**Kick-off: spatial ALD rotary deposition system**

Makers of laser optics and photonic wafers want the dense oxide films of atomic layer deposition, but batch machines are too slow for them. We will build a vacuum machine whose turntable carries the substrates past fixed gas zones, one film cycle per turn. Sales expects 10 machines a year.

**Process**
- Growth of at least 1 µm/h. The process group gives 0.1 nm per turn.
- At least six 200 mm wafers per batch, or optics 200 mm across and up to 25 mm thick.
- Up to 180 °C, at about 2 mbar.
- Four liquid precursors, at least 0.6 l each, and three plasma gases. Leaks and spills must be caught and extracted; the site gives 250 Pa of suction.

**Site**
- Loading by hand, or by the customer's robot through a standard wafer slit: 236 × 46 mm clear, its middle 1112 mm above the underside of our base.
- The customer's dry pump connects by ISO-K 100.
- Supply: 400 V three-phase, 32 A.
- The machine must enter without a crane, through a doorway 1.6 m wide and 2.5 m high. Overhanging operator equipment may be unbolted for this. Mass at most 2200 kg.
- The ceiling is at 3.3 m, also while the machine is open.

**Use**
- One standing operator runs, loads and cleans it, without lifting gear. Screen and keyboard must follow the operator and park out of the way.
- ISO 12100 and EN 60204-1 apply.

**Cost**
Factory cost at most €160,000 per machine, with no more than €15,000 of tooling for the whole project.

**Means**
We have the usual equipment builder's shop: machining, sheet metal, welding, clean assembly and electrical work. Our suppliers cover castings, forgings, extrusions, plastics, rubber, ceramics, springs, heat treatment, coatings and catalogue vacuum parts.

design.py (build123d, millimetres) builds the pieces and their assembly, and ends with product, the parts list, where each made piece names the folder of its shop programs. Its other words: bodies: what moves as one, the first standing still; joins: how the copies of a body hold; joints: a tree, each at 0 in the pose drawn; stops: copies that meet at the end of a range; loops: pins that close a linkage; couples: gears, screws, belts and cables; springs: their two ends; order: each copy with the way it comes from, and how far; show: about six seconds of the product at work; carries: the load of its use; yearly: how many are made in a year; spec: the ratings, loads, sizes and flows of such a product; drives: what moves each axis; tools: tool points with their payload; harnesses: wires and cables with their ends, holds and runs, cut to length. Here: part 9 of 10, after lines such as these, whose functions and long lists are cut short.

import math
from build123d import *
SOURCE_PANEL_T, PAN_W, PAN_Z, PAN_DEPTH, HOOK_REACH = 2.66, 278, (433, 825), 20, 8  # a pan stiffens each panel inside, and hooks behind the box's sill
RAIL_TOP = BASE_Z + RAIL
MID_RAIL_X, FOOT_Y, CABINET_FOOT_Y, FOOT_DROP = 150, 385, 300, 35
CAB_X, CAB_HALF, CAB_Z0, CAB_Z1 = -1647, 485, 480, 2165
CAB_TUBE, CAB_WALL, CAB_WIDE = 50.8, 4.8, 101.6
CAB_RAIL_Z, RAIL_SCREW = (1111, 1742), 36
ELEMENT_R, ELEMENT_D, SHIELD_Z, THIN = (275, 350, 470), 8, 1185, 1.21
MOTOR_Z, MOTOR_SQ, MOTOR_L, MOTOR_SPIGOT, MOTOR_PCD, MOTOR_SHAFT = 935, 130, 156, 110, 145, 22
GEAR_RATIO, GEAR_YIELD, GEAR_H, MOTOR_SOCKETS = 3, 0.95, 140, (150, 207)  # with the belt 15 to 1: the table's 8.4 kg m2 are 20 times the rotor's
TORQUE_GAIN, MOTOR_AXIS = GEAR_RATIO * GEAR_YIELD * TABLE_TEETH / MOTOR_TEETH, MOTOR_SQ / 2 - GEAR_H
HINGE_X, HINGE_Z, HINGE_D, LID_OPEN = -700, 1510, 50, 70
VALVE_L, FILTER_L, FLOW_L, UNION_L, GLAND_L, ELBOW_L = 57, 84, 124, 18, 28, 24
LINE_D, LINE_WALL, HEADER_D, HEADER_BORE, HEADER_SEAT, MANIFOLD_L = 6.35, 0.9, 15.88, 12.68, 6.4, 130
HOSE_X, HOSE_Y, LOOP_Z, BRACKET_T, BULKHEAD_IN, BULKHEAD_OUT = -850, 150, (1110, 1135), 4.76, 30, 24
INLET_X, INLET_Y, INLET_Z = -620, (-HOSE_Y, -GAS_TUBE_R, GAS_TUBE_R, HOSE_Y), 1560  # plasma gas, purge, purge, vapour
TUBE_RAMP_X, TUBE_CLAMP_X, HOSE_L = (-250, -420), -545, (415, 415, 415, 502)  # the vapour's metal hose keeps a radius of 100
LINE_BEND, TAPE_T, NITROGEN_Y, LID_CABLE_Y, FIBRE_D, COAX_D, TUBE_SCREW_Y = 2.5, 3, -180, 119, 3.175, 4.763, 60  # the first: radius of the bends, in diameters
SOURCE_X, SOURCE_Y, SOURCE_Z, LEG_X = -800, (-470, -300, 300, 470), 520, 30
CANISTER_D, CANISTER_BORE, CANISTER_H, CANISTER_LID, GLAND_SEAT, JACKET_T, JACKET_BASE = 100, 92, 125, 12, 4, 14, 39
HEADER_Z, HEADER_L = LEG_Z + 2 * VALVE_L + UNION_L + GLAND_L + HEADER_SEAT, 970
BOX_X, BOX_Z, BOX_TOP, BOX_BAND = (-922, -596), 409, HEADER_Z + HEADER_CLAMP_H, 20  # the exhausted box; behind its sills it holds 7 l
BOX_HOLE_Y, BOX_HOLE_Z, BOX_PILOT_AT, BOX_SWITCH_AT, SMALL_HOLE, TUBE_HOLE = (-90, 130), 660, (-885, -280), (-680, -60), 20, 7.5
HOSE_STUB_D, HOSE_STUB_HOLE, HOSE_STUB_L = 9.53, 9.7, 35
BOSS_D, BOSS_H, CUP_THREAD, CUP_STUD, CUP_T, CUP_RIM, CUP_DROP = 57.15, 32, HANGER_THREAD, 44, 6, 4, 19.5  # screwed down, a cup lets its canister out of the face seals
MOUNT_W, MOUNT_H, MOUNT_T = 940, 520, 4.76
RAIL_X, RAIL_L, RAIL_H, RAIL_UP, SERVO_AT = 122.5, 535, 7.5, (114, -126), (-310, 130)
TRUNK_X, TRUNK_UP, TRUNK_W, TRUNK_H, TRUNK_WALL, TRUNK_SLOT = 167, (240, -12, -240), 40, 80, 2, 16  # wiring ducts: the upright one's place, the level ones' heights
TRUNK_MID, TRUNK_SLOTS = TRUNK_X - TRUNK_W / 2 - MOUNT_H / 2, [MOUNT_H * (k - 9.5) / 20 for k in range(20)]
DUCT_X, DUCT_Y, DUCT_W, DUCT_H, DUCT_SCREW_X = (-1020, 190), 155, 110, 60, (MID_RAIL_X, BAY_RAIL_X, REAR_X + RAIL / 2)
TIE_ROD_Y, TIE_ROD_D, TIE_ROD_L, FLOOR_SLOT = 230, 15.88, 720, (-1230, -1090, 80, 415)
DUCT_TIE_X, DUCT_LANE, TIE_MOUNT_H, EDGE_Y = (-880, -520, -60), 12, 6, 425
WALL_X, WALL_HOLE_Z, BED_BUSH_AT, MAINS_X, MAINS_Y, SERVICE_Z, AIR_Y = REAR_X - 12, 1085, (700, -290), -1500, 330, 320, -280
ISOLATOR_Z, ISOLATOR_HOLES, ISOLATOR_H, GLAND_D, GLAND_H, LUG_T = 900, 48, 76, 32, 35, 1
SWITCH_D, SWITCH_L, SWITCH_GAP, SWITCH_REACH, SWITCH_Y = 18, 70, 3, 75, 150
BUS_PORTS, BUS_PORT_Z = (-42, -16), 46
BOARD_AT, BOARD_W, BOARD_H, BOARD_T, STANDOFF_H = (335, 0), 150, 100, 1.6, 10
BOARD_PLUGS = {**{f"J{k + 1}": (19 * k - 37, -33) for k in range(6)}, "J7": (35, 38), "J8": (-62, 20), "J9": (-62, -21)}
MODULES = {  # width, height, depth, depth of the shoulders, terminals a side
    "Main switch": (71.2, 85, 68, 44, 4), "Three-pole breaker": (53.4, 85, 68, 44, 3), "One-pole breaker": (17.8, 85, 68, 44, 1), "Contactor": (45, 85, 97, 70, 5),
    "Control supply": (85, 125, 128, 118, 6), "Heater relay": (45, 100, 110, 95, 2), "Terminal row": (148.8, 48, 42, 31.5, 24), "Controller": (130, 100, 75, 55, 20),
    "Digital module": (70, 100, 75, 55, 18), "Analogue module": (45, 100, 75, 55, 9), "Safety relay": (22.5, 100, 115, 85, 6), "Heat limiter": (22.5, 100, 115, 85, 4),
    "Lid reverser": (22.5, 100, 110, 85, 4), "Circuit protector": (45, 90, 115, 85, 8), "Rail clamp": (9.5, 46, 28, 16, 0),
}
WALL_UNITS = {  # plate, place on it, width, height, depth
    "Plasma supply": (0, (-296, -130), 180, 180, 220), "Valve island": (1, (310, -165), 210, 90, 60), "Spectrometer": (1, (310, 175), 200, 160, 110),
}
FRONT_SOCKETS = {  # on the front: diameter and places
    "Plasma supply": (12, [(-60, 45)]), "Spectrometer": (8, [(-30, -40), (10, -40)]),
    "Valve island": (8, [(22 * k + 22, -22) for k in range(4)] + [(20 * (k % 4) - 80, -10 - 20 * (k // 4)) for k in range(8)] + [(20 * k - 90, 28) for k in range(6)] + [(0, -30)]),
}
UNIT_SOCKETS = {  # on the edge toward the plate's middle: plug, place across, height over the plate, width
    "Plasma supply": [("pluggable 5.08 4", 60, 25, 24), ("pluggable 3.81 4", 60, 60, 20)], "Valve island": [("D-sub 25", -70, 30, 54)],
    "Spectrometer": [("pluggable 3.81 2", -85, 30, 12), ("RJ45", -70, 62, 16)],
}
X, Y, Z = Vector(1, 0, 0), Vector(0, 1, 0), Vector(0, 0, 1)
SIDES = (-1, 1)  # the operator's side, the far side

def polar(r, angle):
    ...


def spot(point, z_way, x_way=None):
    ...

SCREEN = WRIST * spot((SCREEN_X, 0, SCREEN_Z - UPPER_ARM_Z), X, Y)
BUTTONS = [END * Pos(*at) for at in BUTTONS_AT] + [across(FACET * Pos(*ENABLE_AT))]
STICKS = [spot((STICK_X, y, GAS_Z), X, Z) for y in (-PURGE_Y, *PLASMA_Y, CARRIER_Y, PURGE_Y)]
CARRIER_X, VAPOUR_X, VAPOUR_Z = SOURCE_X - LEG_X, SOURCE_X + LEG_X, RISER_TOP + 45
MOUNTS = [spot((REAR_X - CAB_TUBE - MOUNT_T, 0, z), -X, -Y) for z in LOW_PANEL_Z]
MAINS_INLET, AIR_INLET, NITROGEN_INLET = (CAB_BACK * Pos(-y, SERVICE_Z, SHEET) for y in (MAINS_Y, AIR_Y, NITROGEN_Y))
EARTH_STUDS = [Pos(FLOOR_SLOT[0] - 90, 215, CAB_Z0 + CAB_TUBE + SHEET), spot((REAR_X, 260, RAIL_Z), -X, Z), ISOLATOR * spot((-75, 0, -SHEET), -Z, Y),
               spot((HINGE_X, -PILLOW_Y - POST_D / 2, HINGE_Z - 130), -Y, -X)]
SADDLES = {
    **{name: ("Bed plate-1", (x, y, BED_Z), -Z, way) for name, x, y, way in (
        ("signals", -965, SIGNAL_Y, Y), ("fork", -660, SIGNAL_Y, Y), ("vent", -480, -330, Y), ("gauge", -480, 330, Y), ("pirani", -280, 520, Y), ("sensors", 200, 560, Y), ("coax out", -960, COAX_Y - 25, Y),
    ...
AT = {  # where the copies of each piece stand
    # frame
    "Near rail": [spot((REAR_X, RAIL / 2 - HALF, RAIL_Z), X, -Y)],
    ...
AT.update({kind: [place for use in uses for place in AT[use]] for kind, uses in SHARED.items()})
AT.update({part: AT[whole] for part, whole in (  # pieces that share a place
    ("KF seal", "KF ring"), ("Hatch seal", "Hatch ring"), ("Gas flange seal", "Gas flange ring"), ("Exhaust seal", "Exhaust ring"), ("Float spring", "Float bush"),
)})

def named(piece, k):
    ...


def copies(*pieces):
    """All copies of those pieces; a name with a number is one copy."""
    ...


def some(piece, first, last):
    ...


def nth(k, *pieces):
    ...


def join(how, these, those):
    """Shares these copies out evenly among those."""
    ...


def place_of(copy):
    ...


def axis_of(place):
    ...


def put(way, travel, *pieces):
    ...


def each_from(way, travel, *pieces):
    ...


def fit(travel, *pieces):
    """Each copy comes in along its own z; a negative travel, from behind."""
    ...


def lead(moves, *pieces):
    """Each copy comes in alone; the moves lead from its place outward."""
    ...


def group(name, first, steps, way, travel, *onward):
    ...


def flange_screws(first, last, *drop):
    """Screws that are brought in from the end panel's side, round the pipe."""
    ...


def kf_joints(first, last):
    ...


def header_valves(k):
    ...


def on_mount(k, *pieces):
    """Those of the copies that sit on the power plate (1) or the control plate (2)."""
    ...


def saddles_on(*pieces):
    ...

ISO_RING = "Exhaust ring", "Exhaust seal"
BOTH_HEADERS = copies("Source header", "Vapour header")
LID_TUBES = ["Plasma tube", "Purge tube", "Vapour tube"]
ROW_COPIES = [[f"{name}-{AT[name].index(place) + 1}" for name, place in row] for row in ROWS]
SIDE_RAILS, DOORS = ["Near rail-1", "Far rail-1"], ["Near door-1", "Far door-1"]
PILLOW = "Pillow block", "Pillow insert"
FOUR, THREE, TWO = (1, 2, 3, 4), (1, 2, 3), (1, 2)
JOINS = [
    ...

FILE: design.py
    # gas lines and canisters, orbital TIG
    *join("weld", "Outlet gland", ["Near purge line", *["Plasma manifold"] * 3, "Carrier line", "Far purge line"]), *join("weld", ["Plasma link", *some("Header cap", 5, 6)], "Plasma manifold"),
    *join("weld", "Union gland", "Plasma link"),
    *join("weld", "Gas bulkhead", ["Plasma line", "Near purge line", "Far purge line", "Vapour line", "Plasma line"]), *join("weld", "Lid connector", LID_TUBES),
    *join("weld", ["Plasma tube", "Purge tube", "Vapour well"], "Gas flange"), *join("weld", "Vapour tube", "Vapour well"),
    *join("weld", ["Carrier line", "Vapour line"], "Header stub"), *[seam for part in ("Header stub", some("Header cap", 1, 4), "Header gland") for seam in join("weld", part, BOTH_HEADERS)],
    *join("weld", "Bypass gland", ["Vapour header", "Bypass line"]), *join("weld", "Bypass line", "Source header"),
    *join("weld", "Canister gland", ["Canister lid"] * 2), *join("weld", "Dip tube", "Canister lid"), *join("weld", "Canister lid", "Canister"), *join("weld", "Hose bracket", "Lift beam-2"),
    *join("rests", "Source jacket", "Source cup"), *join("linked", ["Line tape", "Tube tape"], ["Vapour header", "Vapour tube"]), *join("rests", "Valve jacket", "Canister lid"),
    # source box, TIG
    *join("weld", ["Box roof", "Box frame", "Source boss"], "Source box"), *join("weld", ["Box frame", "Extract pipe"], "Box roof"), *join("glue", "Box gasket", "Box frame"),
    *join("weld", "Hose stub", ["Joint shroud-1", *["Extract pipe"] * 2]), *join("press", "Joint shroud", ["Line tape", "Tube tape"]),
    *join("press", "Plenum nut", "Extract plenum"), *join("weld", "Panel pan", "Source panel"),
    # electrics
    *join("weld", "Cabinet front post", "Cabinet wall"), *join("weld", ["Cabinet tie-1", "Cabinet tie-4"], "Cabinet floor"),
    *join("clamp", "Rail clamp", "Mounting rail"), *join("weld", "Tie rod", "Cross rail-2"),
    *join("weld", "Switch bracket", ["Rear post", "Dock bar", *["Cabinet tie-2"] * 2, "Lock stand"]), *join("weld", "Earth stud", ["Cabinet floor", "Cross rail-1", "Isolator panel", "Hinge stand-1"]),
    *join("snap", "Duct cover", ["Upright duct", "Wire duct"]), *join("press", "Cable bush", ["Bed plate", "Screen mount"]),
    *join("glue", "Cable saddle", [copy for copy, *_ in SADDLES.values()]),
    *join("glue", "Tie mount", [*["Power plate"] * 4, *["Control plate"] * 2, *["Gas box floor"] * 3, "Mast-1", *["Bed plate"] * 7, *["Cabinet wall"] * 2, "Cabinet wide rail-2", "Screen case", named("Shroud post", 1)]),
]

ORDER = [
    # base frame
    {"put": ["Near rail-1"]}, *fit(100, "Cable tube"),
    *each_from(Z, 200, "Foot rail", "Bay rail", "Far rail", "Facet rail", "End rail", "Plinth low rail", "Plinth end rail", "Foot bush", "Plinth web", "Plinth top rail", "Plinth cross rail"), *fit(100, "Rail bush"),
    *each_from(Z, 200, "Rear post", "Bay post", "Seam post", "Tie rod", "Jack pad", "Front post", "Near corner strip", "Far corner strip"), *put(X, 50, "Dock bar"), *fit(-20, some("Switch bracket", 1, 3)),
    *each_from(Z, 200, "Bed plate", "Lift beam", "Hinge stand", "Stand cap", "Lock stand", "Hose bracket", "Mast", "Mast head", "Side frame", "Facet frame", "Shroud post", "Deck post"), *fit(30, "Lock sleeve"), *put(Y, 20, "Switch bracket-6"),
    *each_from(-Z, 50, "Mast lug", "Drip floor"), *put(-Z, 120, "Levelling foot"), *fit(20, "Earth stud-2", "Earth stud-4", "Cable bush-1", *some("Tie mount", 10, 17), named("Tie mount", 22), *saddles_on("Bed plate", "Mast", "Seam post")),
    # chamber
    *group("chamber", ["Chamber floor"], each_from(Z, 100, "Chamber wall", "Chamber flange") + each_from(X, 100, *copies("Slit channel"), "Slit port") + fit(-60, some("KF stub", 1, 14)) + fit(40, "Lid dowel", "Channel plug", saddles_on("Chamber floor"))
           + fit(120, "Table probe") + kf_joints(1, 8), Z, 1100),
    *fit(85, *copies("Chamber bolt")), *fit(30, *some("Earth screw", 1, 2)),
    *group("spindle", ["Spindle housing"], put(-Z, 170, "Water jacket") + group("lower pole", ["Pole piece-1"], put(Z, 20, "Pole seal-1"), Z, 80) + put(Z, 80, "Seal magnet")
           + group("upper pole", ["Pole piece-2"], put(Z, 20, "Pole seal-2"), Z, 80) + put(Z, 40, "Bleed ring") + put(-Z, 400, "Spindle") + put(-Z, 250, "Bearing outer-2", "Bearing inner-2")
           + put(-Z, 250, "Bearing spacer", "Inner spacer") + put(-Z, 150, "Bearing outer-1", "Bearing inner-1") + each_from(-Z, 150, "Lock nut", "Bearing cap") + fit(40, "Cap screw", "Bleed fitting", "Earthing brush")
           + put(X, 30, "Spindle key") + put(Z, 150, "Spindle seal"), -Z, 200),

    *fit(350, "Spindle bolt"), *group("table pulley", ["Table pulley"], fit(30, "Home flag"), -Z, 80), *fit(40, "Thrust washer-2", "End lock washer-2", "Vented screw M12x30-2"), *put(-Z, 40, "Motor post"),
    *group("drive", ["Motor plate"], put(Z, 80, "Motor case", "Motor shaft") + fit(160, "Motor screw") + put(-Z, 60, "Motor pulley") + fit(60, "Pulley grub"), Y, 70, Z * -250),
    *fit(40, "Motor plate screw"), {"put": ["Belt-1"], "in_place": "wound"}, *fit(60, "Home sensor", "Sensor nut-1"), *each_from(-Z, 100, "Guard post", "Belt guard"), *fit(20, "Guard screw"),
    *group("wafer lift", ["Lift pot"], each_from(-Z, 150, "Lift bellows", "Lift spring", "Lift rod") + each_from(Z, 100, "Lift bush", "Lift spider", "Lift pin") + fit(25, "Spider set screw") + put(Z, 150, "Lift seal") + put(-Z, 40, "Lift post")
           + put(-Z, 120, "Cylinder body", "Cylinder rod") + put(-Z, 40, "Cylinder plate") + fit(30, "Cylinder screw", "Air fitting", "Reed switch"), -Z, 200),
    *fit(350, "Lift pot screw"), *fit(20, "Water fitting", "Flow switch"),
    # exhaust
    *group("foreline", ["Foreline"], put(X, 30, "Foreline flange-1") + put(-X, 30, "Outlet flange") + put(X, 30, *nth(5, *ISO_RING)), Z, 8, X * 2600), *put(-Z, 30, *nth(1, *ISO_RING)),
    *group("trap", ["Trap end-1"], each_from(-Z, 30, "Trap neck-1", "Foreline flange-2") + each_from(Z, 320, "Trap mesh", "Trap seal-1") + group("trap body", ["Trap collar-1"], each_from(Z, 30, "Trap shell", "Trap collar-2"), Z, 320)
           + each_from(Z, 30, "Trap seal-2", "Trap end-2", "Trap neck-2", "Foreline flange-3") + fit(100, "Trap screw"), -Z, 100), *flange_screws(1, 8, Z * -450),
    *put(-Z, 30, *nth(2, *ISO_RING)), *put(-Z, 60, "Throttle body", "Throttle disc"), *fit(35, *some("Exhaust screw", 9, 16)),
    *put(-Z, 30, *nth(3, *ISO_RING)), *put(-Z, 40, "Exhaust bellows"), *fit(35, *some("Exhaust screw", 17, 24)), *put(-Z, 30, *nth(4, *ISO_RING)),
    {"put": copies("Valve body", "Valve poppet"), "path": [[0, 0, -6], [0, 300, 0]], "aside": {copy: [-8, 0, 0] for copy in copies("Foreline", "Foreline flange-1", "Outlet flange", *nth(5, *ISO_RING))}},
    *flange_screws(25, 32), *fit(35, *some("Exhaust screw", 33, 40)),
    *lead([X * -150, Z * -60, Y * 200, Z * 300], "Pipe clamp-2"), *lead([X * 150, Z * -60, Y * 200, Z * 300], "Pipe clamp-1"),
    *lead([Z * 260, X * -1200], *some("Pipe clamp", 3, 4), "Pipe clamp screw"), *kf_joints(9, 9), *kf_joints(12, 14), *fit(30, "Vent tee"),
    # inside the chamber
    *group("liner", ["Liner"], each_from(X, 100, "Flue wall", "Flue cap", "Flue tunnel"), Z, 450), *fit(30, "Liner screw"), *each_from(Z, 450, "Heater post", "Heat shield", "Element strap", "Heater screw"),
    *group("heater", ["Heater plate"], put(-Z, 30, "Inner element", "Middle element", "Outer element", "Thermocouple"), Z, 450), *kf_joints(10, 11),
    *each_from(Z, 450, "Hub", "Thrust washer-1", "End lock washer-1", "Vented screw M12x30-1", "Table", "Table lock washer", "Table screw", "Carrier pin", "Carrier", "Wafer", "Test glass", "Lid seal"),
    # lid and its lift
    *group("lid", ["Lid"], each_from(Z, 60, "Hatch neck", "Hatch flange") + fit(-60, some("KF stub", 15, 16)) + each_from(-Z, 40, "Hanger nut", "Hanger")
           + group("gas head", ["Head plate"], group("plasma source", ["Plasma shield"], each_from(-Z, 50, "Insulator", "Electrode") + fit(30, "Insulator screw") + fit(70, "Stud bush", "Electrode stud", "Stud screw"), Z, 60) + fit(60, "Shield screw"), -Z, 100)
           + put(-Z, 20, "Hanger washer") + fit(40, "Hanger screw") + each_from(-Z, 50, "Centre baffle", "Purge sector", "Injector", "Collector")
           + fit(35, "Sector screw", "Collector screw") + put(Z, 30, "Gas flange ring", "Gas flange seal")
           + put(Z, 50, "Tube clamp-1") + group("gas inlet", ["Gas flange"], put(-Z, 30, "Vapour well") + each_from(Z, 350, "Purge tube", "Plasma tube", "Vapour tube") + put(-X, 20, "Lid connector"), Z, 550)
           + fit(120, "Gas flange screw", "Tube clamp-2", "Tube clamp screw", saddles_on("Lid")) + fit(260, "Well heater") + fit(20, "Well screw") + [{"put": ["Tube tape-1"], "in_place": "wound"}] + kf_joints(15, 16)
           + fit(550, "Stud cap", "Stud cap screw", "Bond screw") + each_from(Z, 300, "Cover post", "Cover ring", "Cover ring screw"), Z, 900),
    *group("lock bolt", ["Lock bolt"], fit(-40, "Lock ring"), Y, 80, X * -60, Z * 900), *fit(20, "Lock stop"), *fit(20, "Lid seat", "Float spring"),
    *group("hinge", ["Hinge shaft"], put(-Y, 350, "Lever-1") + put(Y, 350, "Lever-2") + put(-Y, 200, *nth(1, *PILLOW)) + put(Y, 200, *nth(2, *PILLOW)) + fit(30, *copies("Pillow grub")) + fit(120, "Hinge spacer")
           + put(X, 30, *copies("Hinge key")[::2]) + put(-X, 30, *copies("Hinge key")[1::2]) + put(-Y, 80, "Lid arm-1") + put(Y, 80, "Lid arm-2") + fit(40, "Arm set screw"), Z, 350),
    *fit(50, "Pillow washer", "Pillow bolt"), *fit(100, "Float bush", "Arm bolt"), *put(-X, 200, "Actuator case", "Actuator rod"), *fit(80, "Actuator pin"), *put(-X, 30, "Actuator clip"),
    *fit(20, named("Earth screw", 3), "Nut M6-4"),
    # cabinet
    *group("cabinet", [named("Cabinet rear post", 1)], put(X, 60, "Cabinet sill-1", "Cabinet wide rail-1", named("Cabinet upper rail", 1), "Cabinet top rail-1") + put(X, 60, named("Cabinet front post", 1))
           + each_from(Y, 900, "Cabinet tie", "Cabinet wall", "Cabinet floor", "Gas box wall", "Gas box floor", "Fan duct", named("Cabinet rear post", 2), named("Cabinet front post", 2))
           + put(Y, 100, "Cabinet sill-2", "Cabinet wide rail-2", named("Cabinet upper rail", 2), "Cabinet top rail-2") + group("roof", ["Cabinet roof"], fit(10, "Duct nut"), Z, 50) + put(Z, 50, "Lifting plate")
           + put(-X, 30, "Hinge pin half") + put(-Z, 30, *some("Switch bracket", 4, 5)) + fit(40, "Earth stud-1", some("Tie mount", 18, 19), *saddles_on("Cabinet wall", "Cabinet lower rail", "Gas box floor"), "Eye bolt", "Duct stub", "Duct screw"), -X, 750),
    *fit(80, "Cabinet bolt"), *fit(15, "Grommet", *copies("Large grommet")), *fit(100, some("Guard switch", 1, 5)), *fit(-40, "Guard switch-6"), *fit(70, "Switch nut"), *lead([Z * -250, X * -400], "Draught switch-1"), *lead([Z * 60, X * -400], "Sensor nut-2"),
    # gas panel and lines
    *fit(40, *nth(5, "Gas bulkhead", "Bulkhead nut")),
    *group("gas panel", ["Gas panel"], [step for k in range(1, len(STICKS) + 1) for step in group(
        f"stick {k}", [f"Gas elbow-{k}"], each_from(X, 20, *nth(k, "Hand valve", "Gas filter", "Flow controller", "Air valve", "Outlet gland")), Z, 30)]
           + fit(130, "Valve screw", "Flow screw", saddles_on("Gas panel")) + group("manifold", ["Plasma manifold"], fit(10, some("Header cap", 5, 6)), X, 30)
           + group("link", ["Plasma link"], put(X, 20, "Union gland"), Z, 60), -X, 18, Z * 160, X * -700),
    *lead([Z * 200, X * -700], "Gas panel screw"), *fit(120, *copies("Gas panel nut")),
    *fit(40, some("Gas bulkhead", 1, 3), some("Bulkhead nut", 1, 3)), *lead([X * 38, Z * 1500], "Plasma line", "Near purge line"), *lead([X * 38, Y * 25, Z * 1500], "Far purge line"),
    *lead([Z * -250, Y * 900], "Bulkhead arm", "Bulkhead screw"), *fit(40, *nth(4, "Gas bulkhead", "Bulkhead nut")), *fit(20, *copies("Hose end")), *lead([X * 10, Z * -200, Y * 900], "Vapour line"),
    # precursor sources: the box is built and leak-tested aside, and slides in on its shelves
    *[step for k in TWO for step in lead([X * 50, Y * 700 * SIDES[k - 1]], f"Source shelf-{k}")],
    *[step for copy in copies("Shelf screw") for x, y, z in [place_of(copy).position] for step in lead([Z * (BOX_HOLE_Z - z), X * (SOURCE_X - x), Y * math.copysign(700, y)], copy)],
    *group("source box", ["Source box"], each_from(Z, 500, "Source boss", "Box roof") + fit(20, "Box frame", "Box gasket") + fit(60, "Cup nut", "Source cup") + fit(20, "Box grommet", saddles_on("Source box"))
           + put(-Z, 40, *some("Header clamp", 1, 2))
           + group("source manifold", ["Source header"], header_valves(1)
                   + group("vapour header", ["Vapour header"], header_valves(2) + each_from(X, 20, named("Bypass gland", 1), "Air valve-15", named("Bypass gland", 2)), X, 150)
                   + put(-Z, 30, "Bypass line"), -Z, 120, Y * 1400)
           + lead([Z * -150, Y * -1400], "Header clamp-3") + lead([Z * -150, Y * 1400], "Header clamp-4") + fit(110, "Header screw", "Header nut", named("Small grommet", 2))
           + fit(-40, "Draught switch-2") + fit(40, "Sensor nut-3"), -Y, 1400),
    *fit(20, "Boss screw"),
    *group("plenum", ["Extract plenum"], fit(10, "Plenum nut"), -X, 60, Z * -55, X * -700), *fit(20, "Plenum screw"),
    *group("extract pipe", ["Extract pipe"], fit(10, some("Hose stub", 2, 3)), X, 24, Z * 1400), *lead([X * 38, Z * 1500], "Carrier line"),
    *[step | ({"aside": {cup: [0, 0, -CUP_DROP] for cup in copies("Source cup")}} if "put" in step else {}) for k in (2, 3, 1, 4) for step in group(
        f"source {k}", [f"Canister lid-{k}"], each_from(-Z, 170, *nth(k, "Dip tube", "Canister", "Source jacket")) + put(Z, 20, *copies("Canister gland")[k - 1::4])
        + put(Z, 20, f"Hand valve-{k + 6}", f"Hand valve-{k + 10}"), -Z, 14, Y * math.copysign(600, SOURCE_Y[k - 1]))],
    *[{"put": [copy], "in_place": "wound"} for copy in ("Line tape-1", *copies("Valve jacket"))],
    *group("joint shroud", ["Joint shroud-1"], fit(10, "Hose stub-1"), Z, 70), *fit(70, "Joint shroud-2"),
    *[step for k, plate, units in ((1, "Power plate", ["Servo drive"]), (2, "Control plate", ["Valve island", "Spectrometer"])) for step in group(
        plate.lower(), [plate], fit(20, some("Mounting rail", 2 * k - 1, 2 * k), some("Rail screw", 6 * k - 5, 6 * k)) + each_from(-Y, RAIL_L + 20, *ROW_COPIES[2 * k - 2], *ROW_COPIES[2 * k - 1]) + fit(150, units)
        + (fit(200, "Servo screw", "Plasma supply", some("Unit screw", 1, 4)) if k == 1 else fit(200, some("Unit screw", 5, 12), "Board standoff", "Interlock board", "Board screw"))
        + fit(100, *on_mount(k, "Upright duct", "Wire duct"), on_mount(k, "Wire duct screw")), -X, 10, Y * -1100)],
    *fit(20, *copies("Plate screw"), *some("Tie mount", 1, 9), named("Tie mount", 20)),
    *[step for k in TWO for step in lead([Z * 5, X * 2000], f"Floor duct-{k}")], *lead([Z * 20, X * 2000], "Floor duct screw"),
    *fit(30, "Low gasket", "Top gasket"),
    *group("isolator panel", ["Isolator panel"], fit(20, "Earth stud-3") + fit(-30, "Isolator body") + put(Y, 40, "Isolator front", "Isolator knob") + fit(30, "Isolator screw"), Y, 100),
    *lead([Z * 30, X * -700], "Nut M6-1"), *lead([X * -30, Z * 100, X * -900], "Nut M6-2"), *lead([Y * -100, X * -700], "Nut M6-3"), *lead([X * -230, Y * -1100], "Duct cover"),
    *group("service plate", ["Service plate"], fit(40, "Mains gland", "Gland nut", "Air regulator", "Nitrogen regulator", "Regulator screw", "Water coupling", "Coupling nut"), -X, 100), *fit(20, "Service screw"),
    *[step for k in TWO for step in group(f"door {k}", [DOORS[k - 1]], put(Y * SIDES[k - 1], 30, *some("Hinge cap half", 2 * k - 1, 2 * k)), Z, 30) + put(-X, 100, *nth(k, "Latch body", "Latch spindle"))],
    *[step for k in (3, 4) for step in put(-X, 100, *nth(k, "Latch body", "Latch spindle"))],
    *[step for first, away in ((1, [Z * -200, Y * 700]), (3, [Z * 200, Y * -700])) for piece, back in (("Latch nut", 90), ("Latch cam", 5), ("Latch screw", 20))
      for step in lead([X * back, *away], *some(piece, first, first + 1))],
    *fit(30, "Cabinet panel", "Gas box panel", "Back gasket", "Gas box back", "Back screw"),
    *group("fan panel", ["Fan panel"], put(Y, 40, "Fan frame", "Fan rotor") + fit(30, "Fan grille", "Fan screw"), -Y, 80), *fit(20, "Cabinet screw"),
    # covers
    *group("deck", ["Deck"], fit(10, "Hood nut"), Z, 260, X * 900), *fit(20, "Deck screw"),
    *group("hood", ["Hood"], put(-Y, 30, "Hood rib-1") + put(Y, 30, "Hood rib-2"), Z, 650), *fit(15, "Hood screw"),
    *group("end panel", ["End panel"], put(X, 40, "Stop guard", "Stop head") + [step for k in TWO for step in put(X, 40, f"Button barrel-{k}", f"Button cap-{k}")] + put(-X, 40, *some("Contact block", 1, 3)), X, 100),
    *group("far front panel", ["Far front panel"], fit(40, nth(3, "Button barrel", "Button cap")) + fit(-40, "Contact block-4"), Plane(BUTTONS[2]).z_dir, 200),
    *group("end shroud", ["End shroud"], fit(-30, "Lid switch") + fit(20, "Lid switch screw"), X, 80),
    *put(-Y, 200, "Near bay panel", "Near front panel", "Near shroud", "Near cheek"), *put(Y, 200, "Far bay panel", "Far shroud", "Far cheek"), *fit(15, named("Small grommet", 1)), *fit(560, "Lock rod"), *fit(20, "Lock knob"),
    *fit(40, "Facet shroud-1"), *fit(-40, "Facet shroud-2"),
    *fit(30, "Panel screw", "Shroud screw", "Cheek screw", "Access panel"),
    *[step for k in TWO for step in group(f"source panel {k}", [f"Source panel-{k}"], fit(-30, f"Panel pan-{k}"), Z, HOOK_REACH + 1, Y * 60 * SIDES[k - 1])],
    *fit(30, "Access screw", "Dock pad", "Dock screw", "Port cover", "Port cover screw"),
    *fit(50, "Slit seal", "Slit blank", "Slit claw", "Slit screw"),
    *group("top cover", ["Cover top"], put(-Z, 50, "Front skirt", "Near skirt", "Far skirt"), Z, 300), *fit(30, "Cover screw"), *put(Z, 30, "Hatch ring", "Hatch seal"), *fit(30, "Hatch blank"),
    *[{"put": [claw], "path": [list(Plane(place_of(claw)).z_dir * 3), list(Plane(place_of(claw)).x_dir * 40)]} for claw in copies("Hatch claw")], *fit(70, "Claw bolt"), *fit(14, *copies("Claw nut")),
    # jacks
    *[step for k in FOUR for step in group(
        f"jack {k}", [f"Jack shelf-{k}"], put(-Z, 60, f"Jack back-{k}") + put(-Z, 250, *some("Jack gusset", 2 * k - 1, 2 * k)) + put(Z, 60, f"Jack nut-{k}")
        + group(f"leg {k}", [f"Jack screw-{k}"], put(-Z, 40, f"Jack foot-{k}") + put(-Z, 40, f"Castor plate-{k}", f"Castor fork-{k}", f"Castor wheel-{k}") + fit(25, some("Castor screw", 4 * k - 3, 4 * k)), -Z, 320),
        axis_of(AT["Jack back"][k - 1]), 100)],
    *fit(30, "Jack bolt"),
    # operator station
    *group("column bracket", ["Column back"], each_from(-Y, 50, "Column shelf") + put(Z, 100, "Column gusset"), -Y, 100), *fit(30, "Column bolt"),
    *group("column foot", ["Column flange"], put(Z, 20, "Column foot"), Z, 5, Y * -250), *fit(30, "Column foot screw"), *put(Z, 150, "Column"), *fit(20, "Column set screw", "Column washer"),
    *put(Z, 120, "Shoulder"), *fit(30, "Shoulder stop"), *fit(100, "Lower arm"), *put(axis_of(AT["Lower arm"][0]), 100, "Knuckle-1"), *fit(20, "Knuckle washer-1"),
    *group("elbow", ["Elbow"], put(-Z, 60, "Elbow pivot"), Z, 120), *fit(30, named("Knuckle stop", 1)), *fit(100, "Upper arm"), *put(axis_of(AT["Upper arm"][0]), 100, "Knuckle-2"),
    *fit(45, "Socket screw", "Knuckle washer-2"), *put(Z, 120, "Stem"), *fit(30, named("Knuckle stop", 2)), *put(Z, 350, "Tray bracket"), *group("screen mount", ["Screen mount"], fit(20, "Screen plate", "Cable bush-2"), Z, 100),
    *fit(20, "Stem set screw", "Tray", "Tray screw"), *put(axis_of(SCREEN), 50, "Screen case", "Screen bezel", "Screen glass"), *fit(20, "Screen screw", named("Tie mount", 21), "Knuckle cap", "Elbow cap"),
]


# ---------------------------------------------------------------- wiring

def end(copy, by, at, out, row=X, **more):
    """A harness's end, given in the coordinates of the piece that it sits on."""
    socket = Plane(place_of(copy) * spot(at, out, row))
    return {"on": copy, "by": by, "at": list(socket.origin), "out": list(socket.z_dir), "row": list(socket.x_dir), **more}


def terminals(copy, side, poles):
    """Some of the upper (1) or lower (-1) terminals of a module on a rail, counted from the left."""
    w, h, _, shoulder, count = MODULES[copy.rpartition("-")[0]]
    mouths = [Vector(w * ((pole - 0.5) / count - 0.5), side * h / 2, 0.55 * shoulder) for pole in poles]
    return end(copy, "ferrule", (mouths[0] + mouths[-1]) / 2, Y * side, pins={str(pole): list((place_of(copy) * Pos(mouth)).position) for pole, mouth in zip(poles, mouths)})


def unit_socket(name, k):
    (_, (_, up), _, h, _), (plug, x, z, _) = WALL_UNITS[name], UNIT_SOCKETS[name][k]
    return end(f"{name}-1", plug, (x, math.copysign(h / 2 + 2, -up), z), Y * -up)


def front_socket(name, k, by):
    return end(f"{name}-1", by, (*FRONT_SOCKETS[name][1][k], WALL_UNITS[name][4] + 10), Z)


def pilot_port(k):
    return end(f"Air valve-{k}", "fitting", (61, 0, VALVE_L / 2), X, Y)


def hose_stub(k):
    return end(f"Hose stub-{k}", "fitting", (0, 0, HOSE_STUB_L), Z)


def jacket_lead(k, z):
    """Mains leave the terminal box toward the machine's middle, the thermocouple toward the next jacket."""
    side = -math.copysign(1, SOURCE_Y[k - 1]) if z < 30 else SIDES[k % 2]
    return end(f"Source jacket-{k}", "lead", (-CANISTER_D / 2 - JACKET_T - 11, 16 * side, z), Y * side)


def board_plug(k):
    return {"board": "Interlock board-1", "ref": f"J{k}", "keyed": "coding keys"}


def bus_port(k):
    return end("Controller-1", "RJ45", (BUS_PORTS[k], -MODULES["Controller"][1] / 2, BUS_PORT_Z), -Y, keyed="coloured boots")


def guard_switch(k):
    return end(f"Guard switch-{k}", "M12 3", (0, 0, -SWITCH_L), -Z, keyed="labels")


def earth_stud(k):
    return end(f"Earth stud-{k}", "ring M6", (0, 0, 1), X, Z)


def earth_screw(k):
    return end(named("Earth screw", k), "ring M6", (0, 0, -LUG_T), X, Z)


def hold(place, **more):
    return {"at": list(place.position), "along": axis_of(place), **more}


def rod_tie(k, z, bundle, angle=180):
    return hold(Pos(MID_RAIL_X, SIDES[k - 1] * TIE_ROD_Y, z) * Pos(*polar((TIE_ROD_D + bundle) / 2, angle)), tie=f"Tie rod-{k}")


def duct_tie(k, station, lane, bundle):
    return hold(spot((DUCT_TIE_X[station], SIDES[k - 1] * DUCT_Y + lane * DUCT_LANE, RAIL_TOP + THIN + bundle / 2), X), tie=f"Floor duct-{k}")


def mount_tie(k, bundle):
    return hold(AT["Tie mount"][k - 1] * spot((0, 0, TIE_MOUNT_H + bundle / 2), Y), tie=named("Tie mount", k))


def saddle_ties(bundle, *names):
    return {name: hold(AT["Cable saddle"][k] * spot((0, 0, TIE_MOUNT_H + bundle / 2), Y), tie=named("Cable saddle", k + 1)) for k, name in enumerate(SADDLES) if name in names}


def header_tie(y, bundle):
    return hold(spot((CARRIER_X - (HEADER_D + bundle) / 2, y, HEADER_Z), Y), tie="Source header-1")


def lid_clamp(side):
    return hold(spot((TUBE_CLAMP_X, side * LID_CABLE_Y, INLET_Z), X), by="Tube clamp-1")


def floor_slot(x, y):
    return [x, y, CAB_Z0 + CAB_TUBE]


def box_hole(k, inside=0):
    return [BOX_X[0] + inside, BOX_HOLE_Y[k], BOX_HOLE_Z]


def points_on(place, *points):
    return [list((place * Pos(*point)).position) for point in points]


def cable(kind, d, start, stop, nets=(), colours=(), amps=0.1, first=1):
    """The cores lie on the pins from first on at the start, and from 1 on at the stop."""
    cores = [[net, str(first + k), str(1 + k), colour, amps] for k, (net, colour) in enumerate(zip(nets, colours))]
    return {"kind": kind, "d": d, "from": start, "to": stop, **({"cores": cores} if cores else {})}


def dressed(start, points, stop, radius=10, **more):
    """A run that is bent by hand round the points; the first and last are those of its ends."""
    legs = [Vector(b) - Vector(a) for a, b in zip(points, points[1:])]
    turns = [math.radians(a.get_angle(b)) for a, b in zip(legs, legs[1:])]
    length = sum(leg.length for leg in legs) - radius * sum(2 * math.tan(turn / 2) - turn for turn in turns)
    return {"via": [start, math.ceil(length), *points[1:-1], stop], "dressed": True, **more}


SIGNAL_COLOURS, SWITCH_COLOURS, PHASE_COLOURS = ("white", "brown", "green", "yellow", "grey", "pink", "blue", "red"), ("brown", "blue", "black"), ("brown", "black", "grey")
GUARDS = "NEAR_SOURCES", "FAR_SOURCES", "ACCESS", "LID_SHUT", "NEAR_DOOR", "FAR_DOOR"
STOP_NETS = "STOP_11", "STOP_12", "STOP_21", "STOP_22"
BOARD_NETS = {
    **{f"J{k}": ("24V_FUSED", "0V", guard) for k, guard in enumerate(GUARDS, 1)},
    "J7": (*STOP_NETS, "24V_FUSED", "RAISE", "24V_FUSED", "LOWER"),
    "J8": ("+24V", "0V", *STOP_NETS, "CHAIN_A0", "CHAIN_A6", "CHAIN_B0", "CHAIN_B6"),
    "J9": (*GUARDS, "RAISE", "LOWER", "0V"),
}
PLUG_L = {"ferrule": 5, "pluggable": 10, "D-sub": 34, "RJ45": 22}
TAGS = {  # the modules on the rails, by their marks in the cabinet
    "Q1": "Main switch-1", "G1": "Control supply-1", "K3": "Safety relay-1", "K4": "Heat limiter-1", "K5": "Lid reverser-1",
    **{f"{letter}{k}": copy for letter, pieces in (("F", ["Three-pole breaker", "One-pole breaker", "Circuit protector"]), ("K", ["Contactor"]), ("V", ["Heater relay"]), ("X", ["Terminal row"]),
                                                    ("A", ["Controller", "Digital module", "Analogue module"])) for k, copy in enumerate(copies(*pieces), 1)},
}
CABINET_PLUGS = {  # plate, the upright duct's slot, end
    "servo": (0, 15, end("Servo drive-1", "pluggable 5.08 4", (-16, 15, 175), Z, Y, keyed="coding keys")), "signals": (0, 16, end("Servo drive-1", "pluggable 3.81 5", (16, 31, 176), Z, Y)),
    "plasma": (0, 10, unit_socket("Plasma supply", 0)), "remote": (0, 10, unit_socket("Plasma supply", 1)), "island": (1, 8, unit_socket("Valve island", 0)),
    "lamp": (1, 12, unit_socket("Spectrometer", 0)), "spectra": (1, 10, unit_socket("Spectrometer", 1)),
}
PLUS, MINUS, CONTROL, NETWORK_D = "dark blue", "white", "0.5 mm2 dark blue", 4.5
MAINS_COLOURS, PROBE_COLOURS, BUS_NETS, PILOT_HOSE = ("brown", "blue", "green-yellow"), ("green", "white"), ("+24V flow", "0V", "BUS A", "BUS B"), ("PTFE hose 4x2.5", 4)
WATER_HOSE, GAS_HOSE, VAPOUR_HOSE, EXTRACT_HOSE = ("PU hose 8x6", 8), ("PTFE hose 8x6", 8), ("corrugated stainless hose 10x6", 10), ("PTFE hose 12x9", 12)
HEATER_AMPS, HEATER_NETS = (6.5, 8.3, 11.3), ("Zone 1", "Zone 2", "Zone 3", "N", "PE")
INSTRUMENTS = {  # group of terminals and the first of them, cable and its diameter, nets, amps
    "capacitance": ("X4a", 1, "3x0.25 screened cable", 4.9, ("+24V sensors", "0V", "Pressure"), 0.5), "rough": ("X4a", 4, "3x0.25 screened cable", 4.9, ("+24V sensors", "0V", "Rough pressure"), 0.05),
    "venting": ("X4a", 7, "2x0.25 cable", 4.2, ("Vent", "0V"), 0.2), "bleeding": ("X4d", 1, "2x0.25 cable", 4.2, ("Bleed", "0V"), 0.1),
    "home": ("X4b", 9, "3x0.25 cable", 4.3, ("+24V sensors", "0V", "Home"), 0.02),
    "down": ("X4b", 12, "2x0.14 cable", 3, ("+24V sensors", "Pins down"), 0.01), "up": ("X4b", 14, "2x0.14 cable", 3, ("+24V sensors", "Pins up"), 0.01),
    "heat": ("X4c", 17, "4x0.25 screened cable", 5.2, ("Heat+", "Heat-", "Limit+", "Limit-"), 0.001), "table": ("X4c", 21, "2x0.25 screened cable", 4.5, ("Table+", "Table-"), 0.001),
    "enable": ("X3a", 5, "2x0.25 cable", 4.2, ("Lid free", "Lid enabled"), 0.3), "bolt": ("X3a", 7, "3x0.25 cable", 4.3, ("+24V sensors", "0V", "Bolt drawn"), 0.05),
    "suction": ("X3a", 10, "2x0.25 cable", 4.2, ("+24V sensors", "Suction"), 0.01),
    "water": ("X3a", 15, "2x0.25 cable", 4.2, ("+24V sensors", "Water flows"), 0.01),
    **{f"p{k}": ("X3", 15 + 2 * k, "2x0.25 screened cable", 4.5, (f"Source {k}+", f"Source {k}-"), 0.001) for k in FOUR},
}

# Supplies
#   400 V three-phase, 32 A, from the building: gland, 5x6, isolator, main switch Q1 with its residual current breaker.
#   Behind Q1: F1 C16 for the servo drive, F6 C6 for the control supply G1, and the contactors K1 and K2 in series.
#   Behind K2: F2 C16 for the heater's relays V1 to V3, F3 C16 for the plasma supply, F4 C6 for the jackets' relays V4 to V7, F5 C6 for the line heating's V8.
#   24 V, 20 A, from G1; its minus is earthed, and bridged on X2 19 to 24. The protector F7 feeds the lid with 10 A, the panel PC with 4 A, the sensors with 1 A,
#   the flow controllers with 2 A, throttle and spectrometer with 4 A, and the controls, bridged on X2 13 to 18, with 4 A.
#   Air, 6 bar, from the building: regulator, hose 6x4, valve island.
#   Cooling water with inhibitor, 2 l/min at 3 bar and 25 C, from the building: hose 8x6, jacket of the shaft's seal, chamber floor, flow switch, and back 9 K warmer.
# Loads
#   Table motor 400 V 4 A and its encoder: servo drive, 4x1.5 and 8x0.25 screened; the controller A1 gives the drive step and direction.
#   Lid actuator 24 V 8 A: reverser K5, 2x1.5.    Throttle 24 V 1.3 A: X2, 4x0.5 screened.    Fan 24 V 0.2 A: A2, 2x0.25.
#   Panel PC 24 V 2.5 A: X3, 2x0.75, and Cat6 from A1.    Spectrometer 24 V 1.3 A: X2, and Cat6 from A1.
#   Wafer lift and isolation valve: valve island, hoses 6x4; its 18 coils of 24 V 0.02 A: modules A2 and A3.
#   Heater 230 V 6.5, 8.3 and 11.3 A: X1 3 to 5.    Jackets 230 V 1.1 A each: X1 8 to 11.    Line heating 230 V 3.6 A: X1 12.    Neutral: X1 6, 13 to 17.    Earth: X1 1, 2, 7, 18 to 24.
#   Their cables: 5x2.5 to the terminal head of the heater's feedthrough, where the sheaths of the elements earth the heater plate; 3x0.75 to each jacket, to the line's tape, from this to the four valve jackets and over the hinge to the tube's tape, and on to the well's heater: 820 W.
#   Electrode 300 to 600 V DC, 0.5 A: plasma supply, coax over the hinge, feedthrough, screened lead to the stud; back by the shield's earth wire, lid and screen.
#   Six flow controllers 24 V 0.25 A each: X2, one bus of 4x0.25 screened.    Fifteen diaphragm valves: valve island, hoses 4x2.5.
#   Gauges 24 V 0.5 and 0.05 A to A4, vent valve 24 V 0.2 A, bleed valve 0.1 A, home sensor and the lift's two reed switches to A1: X4.
#   Light: the spectrometer's lamp, fibre over the hinge, upper window, test glass, lower window, fibre back.
#   Nitrogen, 0.2 bar, from the building: regulator, hose 6x4 to the vent valve and, through the bleed valve, to the bleed over the shaft's seal.
#   Extraction, 250 Pa at the roof's stub: plenum, gas box, and by the extract pipe the source box; hoses 12x9 lead to the pipe from the relief valve and from the vapour hose's jacket.
# Safety
#   The stop button's two contacts pass the interlock board to the safety relay K3, which drops K1, the lid's reverser and both guard chains, chain B after braking.
#   Switches on both source panels, the access panel, the lid and both doors, 24 V 0.05 A: interlock board, 3x0.25.
#   Chain A, by the heat limiter K4, holds K2. Chain B frees the servo's torque and feeds the outputs of A3, which open the gas valves.
#   The gas valves stay shut until the two draught switches, 24 V 0.01 A, 2x0.25 to A2, prove the extraction of gas box and source box. The building's gas monitor samples the one duct.
#   Heater and plasma stay off until the flow switch, 24 V 0.01 A, 2x0.25 to A2, proves the water. Venting ends when the Pirani gauge's piezo cell reads atmosphere.
#   Vacuum draws the lift's bellows up with 103 N. Its spring holds the pins down with 142 N if current or air fails.
#   The lid moves only while one hand holds one of its two buttons (interlock board, inputs of A1) and the other the enabling button, 670 away, in the feed of the reverser K5.
#   It stays still unless the switch at its bolt, 3x0.25 to A2, shows the bolt drawn. The actuator's end switches are set to 0 and 70 degrees.
#   Cabinet, isolator panel, frame, chamber and lid each have an earth wire of 6 mm2; doors and panels that carry no mains part are bonded by hinges and screws.
CABINET_NETS = [  # net, wire, amps, and the terminals in turn: a is a module's upper row, b its lower
    *[net for k, colour in enumerate(PHASE_COLOURS, 1) for net in (
        (f"L{k} isolated", f"6 mm2 {colour}", 20, f"isolator.{k} Q1.b{k}"), (f"L{k}", f"6 mm2 {colour}", 20, f"Q1.a{k} F1.a{k} K1.a{k}"),
        (f"L{k} after K1", f"6 mm2 {colour}", 14, f"K1.b{k} K2.b{k}"), (f"L{k} after K2", f"6 mm2 {colour}", 14, f"K2.a{k} F2.a{k} F3.a{k}"),
        (f"Servo L{k}", f"2.5 mm2 {colour}", 4, f"F1.b{k} servo.{k}"), (f"Plasma L{k}", f"2.5 mm2 {colour}", 2, f"F3.b{k} plasma.{k}"),
        (f"Heater L{k}", f"2.5 mm2 {colour}", HEATER_AMPS[k - 1], f"F2.b{k} V{k}.a1"), (f"Zone {k}", f"2.5 mm2 {colour}", HEATER_AMPS[k - 1], f"V{k}.b1 X1.a{k + 2}"))],
    ("N isolated", "6 mm2 blue", 8, "isolator.4 Q1.b4"), ("N", "6 mm2 blue", 8, "Q1.a4 X1.a6"), ("N", "2.5 mm2 blue", 5, "X1.a6 X1.a13"), ("N", "1.5 mm2 blue", 2.5, "X1.a14 G1.b2"),
    ("L1 after K2", "2.5 mm2 brown", 4.4, "F3.a1 F4.a1"), ("L2 after K2", "2.5 mm2 black", 3.6, "F3.a2 F5.a1"), ("L1", "2.5 mm2 brown", 2.5, "K1.a1 F6.a1"),
    ("Jackets L", "1.5 mm2 black", 4.4, "F4.b1 V4.a1 V5.a1 V6.a1 V7.a1"), ("Lines L", "1.5 mm2 black", 3.6, "F5.b1 V8.a1"), ("Supply L", "1.5 mm2 black", 2.5, "F6.b1 G1.b1"),
    *[(f"Jacket {k}", "1.5 mm2 black", 1.1, f"V{k + 3}.b1 X1.a{k + 7}") for k in FOUR], ("Lines", "1.5 mm2 black", 3.6, "V8.b1 X1.a12"),
    *[("PE", f"{size} mm2 green-yellow", 0, stops) for size, stops in ((6, "isolator.5 X1.a1"), (6, "X1.b1 cabinet.1"), (6, "X1.b2 frame.1"), (6, "X1.a2 panel.1"),
                                                                      (2.5, "X1.a18 servo.4"), (2.5, "X1.a19 plasma.4"), (1.5, "X1.a20 G1.b3"))],
    *[("+24V supply", f"2.5 mm2 {PLUS}", 9, f"G1.a{k} F7.a{k}") for k in TWO], ("0V", f"0.5 mm2 {MINUS}", 0.05, "G1.a5 F7.a3"),
    ("+24V", f"0.75 mm2 {PLUS}", 3, "F7.b6 X2.a13"), ("0V", f"2.5 mm2 {MINUS}", 10, "G1.a4 X2.a19"),
    *[((net, "0V")[k], f"{size} mm2 {colour}", amps, stops[k]) for k, colour in enumerate((PLUS, MINUS)) for net, size, amps, *stops in (
        ("+24V lid", 2.5, 8, "F7.b1 K5.b1", "G1.a5 K5.b2"), ("+24V console", 0.75, 2.5, "F7.b2 X3.a1", "X2.a20 X3.a2"), ("+24V sensors", 0.5, 0.6, "F7.b3 X3.a10 X4.a23", "X3.a2 X4.a24"),
        ("+24V sensors", 0.5, 0.6, "X4.a23 X4.a9 X4.a1 X4.a12 X4.a4 X4.a14 X3.a15 X3.a7", "X4.a24 X4.a2 X4.a10 X4.a5 X3.a8"), ("+24V flow", 0.5, 1.5, "F7.b4 X2.a9", "X2.a19 X2.a10"),
        ("+24V units", 0.75, 2.6, "F7.b5 X2.a1 lamp.1", "X2.a21 X2.a2 lamp.2"),
        ("+24V", 0.5, 1, "X2.a16 A1.a1 A2.a1 A4.a1 A5.a1 A6.a1", "X2.a22 A1.a2 A2.a2 A3.a2 A4.a2 A5.a2 A6.a2"),
        ("+24V", 0.5, 1.5, "X2.a17 K3.b5 K4.b3", "X2.a23 K3.b6 K4.b4"), ("+24V", 0.5, 0.5, "X2.a18 J8.1", "island.25 X2.a24 J8.2"))],
    ("0V", f"0.5 mm2 {MINUS}", 0.5, "signals.5 G1.a6 K2.b5 K1.b5 " + " ".join(f"V{k}.b2" for k in range(8, 0, -1)) + " remote.4"),
    *[(net, CONTROL, 0.05, f"J8.{k + 2} K3.a{k}") for k, net in enumerate(STOP_NETS, 1)],
    *[(net, CONTROL, 0.01, f"J9.{k} A1.a{k + 8}") for k, net in enumerate(BOARD_NETS["J9"], 1)],
    *[(f"Heat {k}", CONTROL, 0.02, f"A2.b{k} V{k}.a2") for k in range(1, 9)],
    *[(f"Valve {k}", "0.25 mm2 dark blue", 0.02, f"A3.b{k} island.{k}" if k <= 16 else f"A2.b{k} island.{k}") for k in range(1, 19)],
    *[(net, CONTROL, 0.3, stops) for net, stops in (
        ("K1 coil", "K3.b1 K1.a5"), ("CHAIN_A0", "K3.b2 J8.7"), ("CHAIN_A6", "J8.8 K4.b1"), ("K2 coil", "K4.b2 K2.a5"), ("CHAIN_B0", "K3.b3 J8.9"), ("CHAIN_B6", "J8.10 A3.a1 signals.1"),
        ("Lid free", "K3.b4 X3.a5"), ("Lid enabled", "X3.a6 K5.b3"), ("Mirror 1", "K3.a5 K1.a4"), ("Mirror 2", "K1.b4 K2.b4"), ("Mirror 3", "K2.a4 K3.a6"))],
    *[(net, CONTROL, 0.02, stops) for net, stops in (
        ("Step", "A1.b11 signals.2"), ("Direction", "A1.b12 signals.3"), ("Servo ready", "signals.4 A1.a18"), ("Lid up", "A1.b13 K5.a1"), ("Lid down", "A1.b14 K5.a2"),
        ("Plasma on", "A1.b15 remote.1"), ("Plasma power", "A4.b1 remote.2"), ("Plasma current", "remote.3 A4.b2"), ("BUS A", "A1.b19 X2.a3"), ("BUS B", "A1.b20 X2.a4"),
        ("BUS A", "A1.b19 X2.a11"), ("BUS B", "A1.b20 X2.a12"), ("Pressure", "X4.a3 A4.b3"), ("Rough pressure", "X4.a6 A4.b4"), ("Vent", "X4.a7 A1.b16"), ("Bleed", "X4.a16 A1.b17"),
        ("Home", "X4.a11 A1.b8"), ("Pins down", "X4.a13 A1.b9"), ("Pins up", "X4.a15 A1.b10"),
        ("Bolt drawn", "X3.a9 A2.a3"), ("Suction", "X3.a11 A2.a4"), ("Water flows", "X3.a16 A2.a6"))],
    ("0V", f"0.5 mm2 {MINUS}", 0.2, "X2.a20 X4.a8"), ("0V>PE", "2.5 mm2 green-yellow", 0, "G1.a4 X1.a21"),
    *[(probe + pole, f"0.25 mm2 {colour}", 0.001, f"{row}{first + k} {module}{pin + k}") for k, (pole, colour) in enumerate(zip("+-", PROBE_COLOURS)) for probe, row, first, module, pin in (
        ("Heat", "X4.a", 17, "A4.b", 5), ("Limit", "X4.a", 19, "K4.a", 1), ("Table", "X4.a", 21, "A4.b", 7), *[(f"Source {n}", "X3.a", 15 + 2 * n, f"A{4 + (n + 1) // 2}.b", 3 - 2 * (n % 2)) for n in FOUR])],
]


def cabinet_harness():
    """Each plug and group of terminals sends a branch through the nearest slot of a duct; the level ducts end in their plate's upright one."""
    def pin_of(stop):
        tag, pin = stop.split(".")
        if tag not in TAGS:
            return stop
        w, *_, count = MODULES[TAGS[tag].rpartition("-")[0]]
        name = f"{tag}{pin[0]}{int(round(w / 50) * (int(pin[1:]) - 0.5) / count) + 1}"
        groups.setdefault(name, (TAGS[tag], SIDES[pin[0] == "a"], set()))[2].add(int(pin[1:]))
        return f"{name}.{pin[1:]}"

    def behind(plate, plug):
        return (MOUNTS[plate].inverse() * Pos(Vector(plug["at"]) + Vector(plug["out"]) * PLUG_L[plug["by"].split()[0]])).position

    def tap(plate, level, name, *points):
        """A branch whose points, on the plate, lead to the middle of the duct at that level, or of the upright one."""
        branches.setdefault((plate, level), []).append((name, points_on(MOUNTS[plate], *points)))

    def gather(plate, level, way):
        """Joins a duct's branches, going that way, to one trunk."""
        duct = named("Upright duct", plate + 1) if level is None else named("Wire duct", len(TRUNK_UP) * plate + TRUNK_UP.index(level) + 1)
        (trunk, path), *others = sorted(branches[plate, level], key=lambda branch: Vector(branch[1][-1]).dot(way))
        for name, points in others:
            apart = math.dist(path[-1], points[-1]) > 1
            if apart or len(path) > 1:
                fork = f"y{len(holds)}"
                holds[fork] = hold(spot(points[-1], way))
                runs.append(dressed(trunk, path + points[-1:] * apart, fork, **({"in": duct} if len(path) == 1 else {})))
                trunk, path = fork, points[-1:]
            runs.append(dressed(name, points, trunk, 5 * NETWORK_D if name in ("bus", "spectra") else 10))
        return trunk, path

    groups, branches, holds, runs, deep = {}, {}, {"rail": mount_tie(20, 15.5)}, [], TRUNK_H / 2
    wires = [[net, pin_of(a), pin_of(b), wire, amps] for net, wire, amps, stops in CABINET_NETS for a, b in zip(stops.split(), stops.split()[1:])]
    ends = {name: terminals(copy, side, sorted(poles)) for name, (copy, side, poles) in groups.items()} | {"bus": bus_port(1)}
    for name, plug in ends.items():
        plate = plug["at"][2] > CAB_RAIL_Z[0]
        (x, up, z), out = behind(plate, plug), plug["out"][2]
        level, gap = min(TRUNK_UP, key=lambda level: abs(level - up)), min((SIDES[plate] * TRUNK_MID + s for s in TRUNK_SLOTS), key=lambda s: abs(s - x))
        tap(plate, level, name, (x, up, z), (x, up + 6 * out, z), (gap, level - 26 * out, (z + 2 * deep) / 3), (gap, level, deep))
    for name, (plate, k, plug) in CABINET_PLUGS.items():
        (x, up, z), gap, side, ends[name] = behind(plate, plug), TRUNK_SLOTS[k], SIDES[plate], plug
        way = [(x, up, z + 25), (side * (TRUNK_X + 60), gap, z + 25), (side * (TRUNK_X + 60), gap, deep)] if z > TRUNK_H else [(x, gap, z)]
        tap(plate, None, name, (x, up, z), *way, (side * TRUNK_X, gap, deep))
    for k, gap in (8, TRUNK_SLOTS[10]), (9, TRUNK_UP[1]):
        (x, up), ends[f"J{k}"] = map(sum, zip(BOARD_AT, BOARD_PLUGS[f"J{k}"])), board_plug(k)
        tap(1, None, f"J{k}", (x, up, 29), (x, up, 52), (TRUNK_X + 40, gap, deep + 4), (TRUNK_X, gap, deep))
    for name, k, way in ("frame", 2, [(25, 0, 2), (55, 0, 10), (140, 0, 94)]), ("cabinet", 1, [(25, 0, 2), (80, 0, 22)]):
        ends[name], stud = earth_stud(k), MOUNTS[0].inverse() * EARTH_STUDS[k - 1]
        entry = (-TRUNK_X, -MOUNT_H / 2 - 20, deep) if name == "frame" else (stud.position.X, TRUNK_UP[2], deep)
        tap(0, None, name, *points_on(stud, (11, 0, 2), *way), entry, (-TRUNK_X, TRUNK_UP[2], deep))
    for plate in 1, 0:
        for level in TRUNK_UP[:3 - plate]:
            trunk, path = gather(plate, level, Y * -SIDES[plate])
            branches[plate, None].append((trunk, path + points_on(MOUNTS[plate], (SIDES[plate] * TRUNK_X, level, deep))))
        trunk, path = gather(plate, None, Z * -SIDES[plate])
        if plate:  # goes on down into the power plate's top duct
            gap = TRUNK_SLOTS[12] - TRUNK_MID
            branches[0, TRUNK_UP[0]].append((trunk, path + points_on(MOUNTS[1], (TRUNK_X, -MOUNT_H / 2, deep)) + points_on(MOUNTS[0], (gap, MOUNT_H / 2 + 20, deep), (gap, TRUNK_UP[0], deep))))
    ends["isolator"] = end("Isolator body-1", "ferrule", (0, ISOLATOR_H / 2, -45), Y, pitch=13)
    ends["panel"] = earth_stud(3)
    runs += [{"via": ["isolator", 230, "rail", 480, [-1150, 330, 1070], [-1100, 220, 1110], [-1100, TRUNK_X, 1070], trunk], "cover": "spiral"}, ["panel", 200, "rail"]]
    return {"name": "Cabinet", "after": "@isolator panel", "ends": ends, "holds": holds, "runs": runs, "wires": wires, "cables": [cable("Cat6 patch cable", NETWORK_D, "bus", "spectra")]}


def mains_cable(start, stop, net, pins, amps):
    """3x0.75 from the three pins of line, neutral and earth."""
    return {"kind": "3x0.75 silicone cable", "d": 6.4, "from": start, "to": stop,
            "cores": [[name, str(pin), str(k), colour, amps * (k < 3)] for k, (name, pin, colour) in enumerate(zip((net, "N", "PE"), pins, MAINS_COLOURS), 1)]}

HARNESSES = [
    *[{"name": f"{gas} hose", "after": f"Hose end-{k + 4}", "ends": {"frame": end(f"Hose end-{k}", "fitting", (0, 0, GLAND_L), Z), "lid": end(f"Hose end-{k + 4}", "fitting", (0, 0, GLAND_L), Z)},
       "runs": [{"via": ["frame", HOSE_L[k - 1], [HOSE_X + 50, INLET_Y[k - 1], HINGE_Z], "lid"], **({"cover": "conduit 18"} if gas == "Vapour" else {})}],
       "cables": [cable(*(VAPOUR_HOSE if gas == "Vapour" else GAS_HOSE), "frame", "lid")]}
      for k, gas in enumerate(("Plasma gas", "Near purge", "Far purge", "Vapour"), 1)],
    {"name": "Mains", "after": "@service plate",
     "ends": {"building": {"by": "open", "at": points_on(MAINS_INLET, (0, 0, GLAND_H + 30))[0], "out": [1, 0, 0]}, "isolator": end("Isolator body-1", "ferrule", (0, -ISOLATOR_H / 2, -45), -Y, pitch=13)},
     "holds": {"gland": hold(MAINS_INLET * Pos(0, 0, GLAND_H - 7), by="Mains gland-1")},
     "runs": [["building", 37, "gland", 705, [MAINS_X - 35, MAINS_Y, SERVICE_Z + 35], floor_slot(MAINS_X, MAINS_Y), "isolator"]],
     "cables": [cable("5x6 cable", 14.8, "building", "isolator", ("Mains L1", "Mains L2", "Mains L3", "Mains N", "PE"), (*PHASE_COLOURS, "blue", "green-yellow"), 20)]},
    cabinet_harness(),
    {"name": "Chamber earth", "after": named("Earth screw", 2), "ends": {"frame": earth_screw(1), "chamber": earth_screw(2)},
     "runs": [["frame", 165, "chamber"]], "wires": [["PE", "frame.1", "chamber.1", "6 mm2 silicone green-yellow"]]},
    {"name": "Lid earth", "after": named("Earth screw", 3), "ends": {"frame": earth_stud(4), "lid": earth_screw(3)},
     "runs": [["frame", 455, [HINGE_X - 90, -250, HINGE_Z - 50], [HINGE_X, -250, HINGE_Z + 45], "lid"]], "wires": [["PE", "frame.1", "lid.1", "6 mm2 silicone green-yellow"]]},
    {"name": "Table drive", "after": named("Floor duct screw", 6),
     "ends": {"power": end("Servo drive-1", "pluggable 5.08 4", (-16, -40, 175), Z, Y, keyed="coding keys"), "feedback": end("Servo drive-1", "D-sub 9", (16, -50, 178), Z, Y),
              "motor": end("Motor case-1", "M17 4", (-MOTOR_SQ / 2 - 19.5, MOTOR_SOCKETS[0], MOTOR_AXIS), -X, Y), "encoder": end("Motor case-1", "M12 8", (-MOTOR_SQ / 2 - 19.5, MOTOR_SOCKETS[1], MOTOR_AXIS), -X, Y)},
     "holds": {"y": {"at": [-1335, 265, 750], "along": [0, -0.5, -0.87]}, **{f"d{k}": duct_tie(2, k, -3, 15.3) for k in (0, 1, 2)}, "t1": rod_tie(2, 500, 15.3), "t2": rod_tie(2, 850, 15.3)},
     "runs": [["power", 210, [-1330, 315, 830], "y"], ["feedback", 175, [-1335, 290, 830], "y"],
              {"via": ["y", 805, [-1280, 150, 620], floor_slot(-1195, 125), [-1120, 119, 350], [-1000, 119, 270], "d0"], "cover": "ties"}, ["d0", 370, "d1", 472, "d2", 412, [110, 160, 330], "t1", 360, "t2"],
              ["t2", 365, [190, 300, 970], [225, 400, 1005], "motor"], ["t2", 470, [200, 310, 950], [250, 450, 990], "encoder"]],
     "cables": [cable("4x1.5 screened cable", 8.5, "power", "motor", ("U", "V", "W", "PE"), (*PHASE_COLOURS, "green-yellow"), 4),
                cable("8x0.25 screened cable", 6.8, "feedback", "encoder", ("0V encoder", "+5V", "DATA+", "DATA-", "CLOCK+", "CLOCK-", "PTC1", "PTC2"), SIGNAL_COLOURS)]},
    {"name": "Throttle", "after": named("Floor duct screw", 6),
     "ends": {"row": terminals("Terminal row-2", -1, FOUR), "valve": end("Throttle body-1", "M12 4", (0, 165, -40), -Z)},
     "holds": {"m1": mount_tie(1, 6.2), "m2": mount_tie(2, 6.2), "d0": duct_tie(2, 0, 3, 6.2), "d1": duct_tie(2, 1, 3, 6.2)},
     "runs": [["row", 285, "m1", 226, "m2", 820, floor_slot(-1110, 400), [-1110, 250, 340], [-1010, 195, 265], "d0", 370, "d1", 345, "valve"]],
     "cables": [cable("4x0.5 screened cable", 6.2, "row", "valve", ("+24V units", "0V", "BUS A", "BUS B"), ("brown", "blue", "white", "black"), 1.3)]},
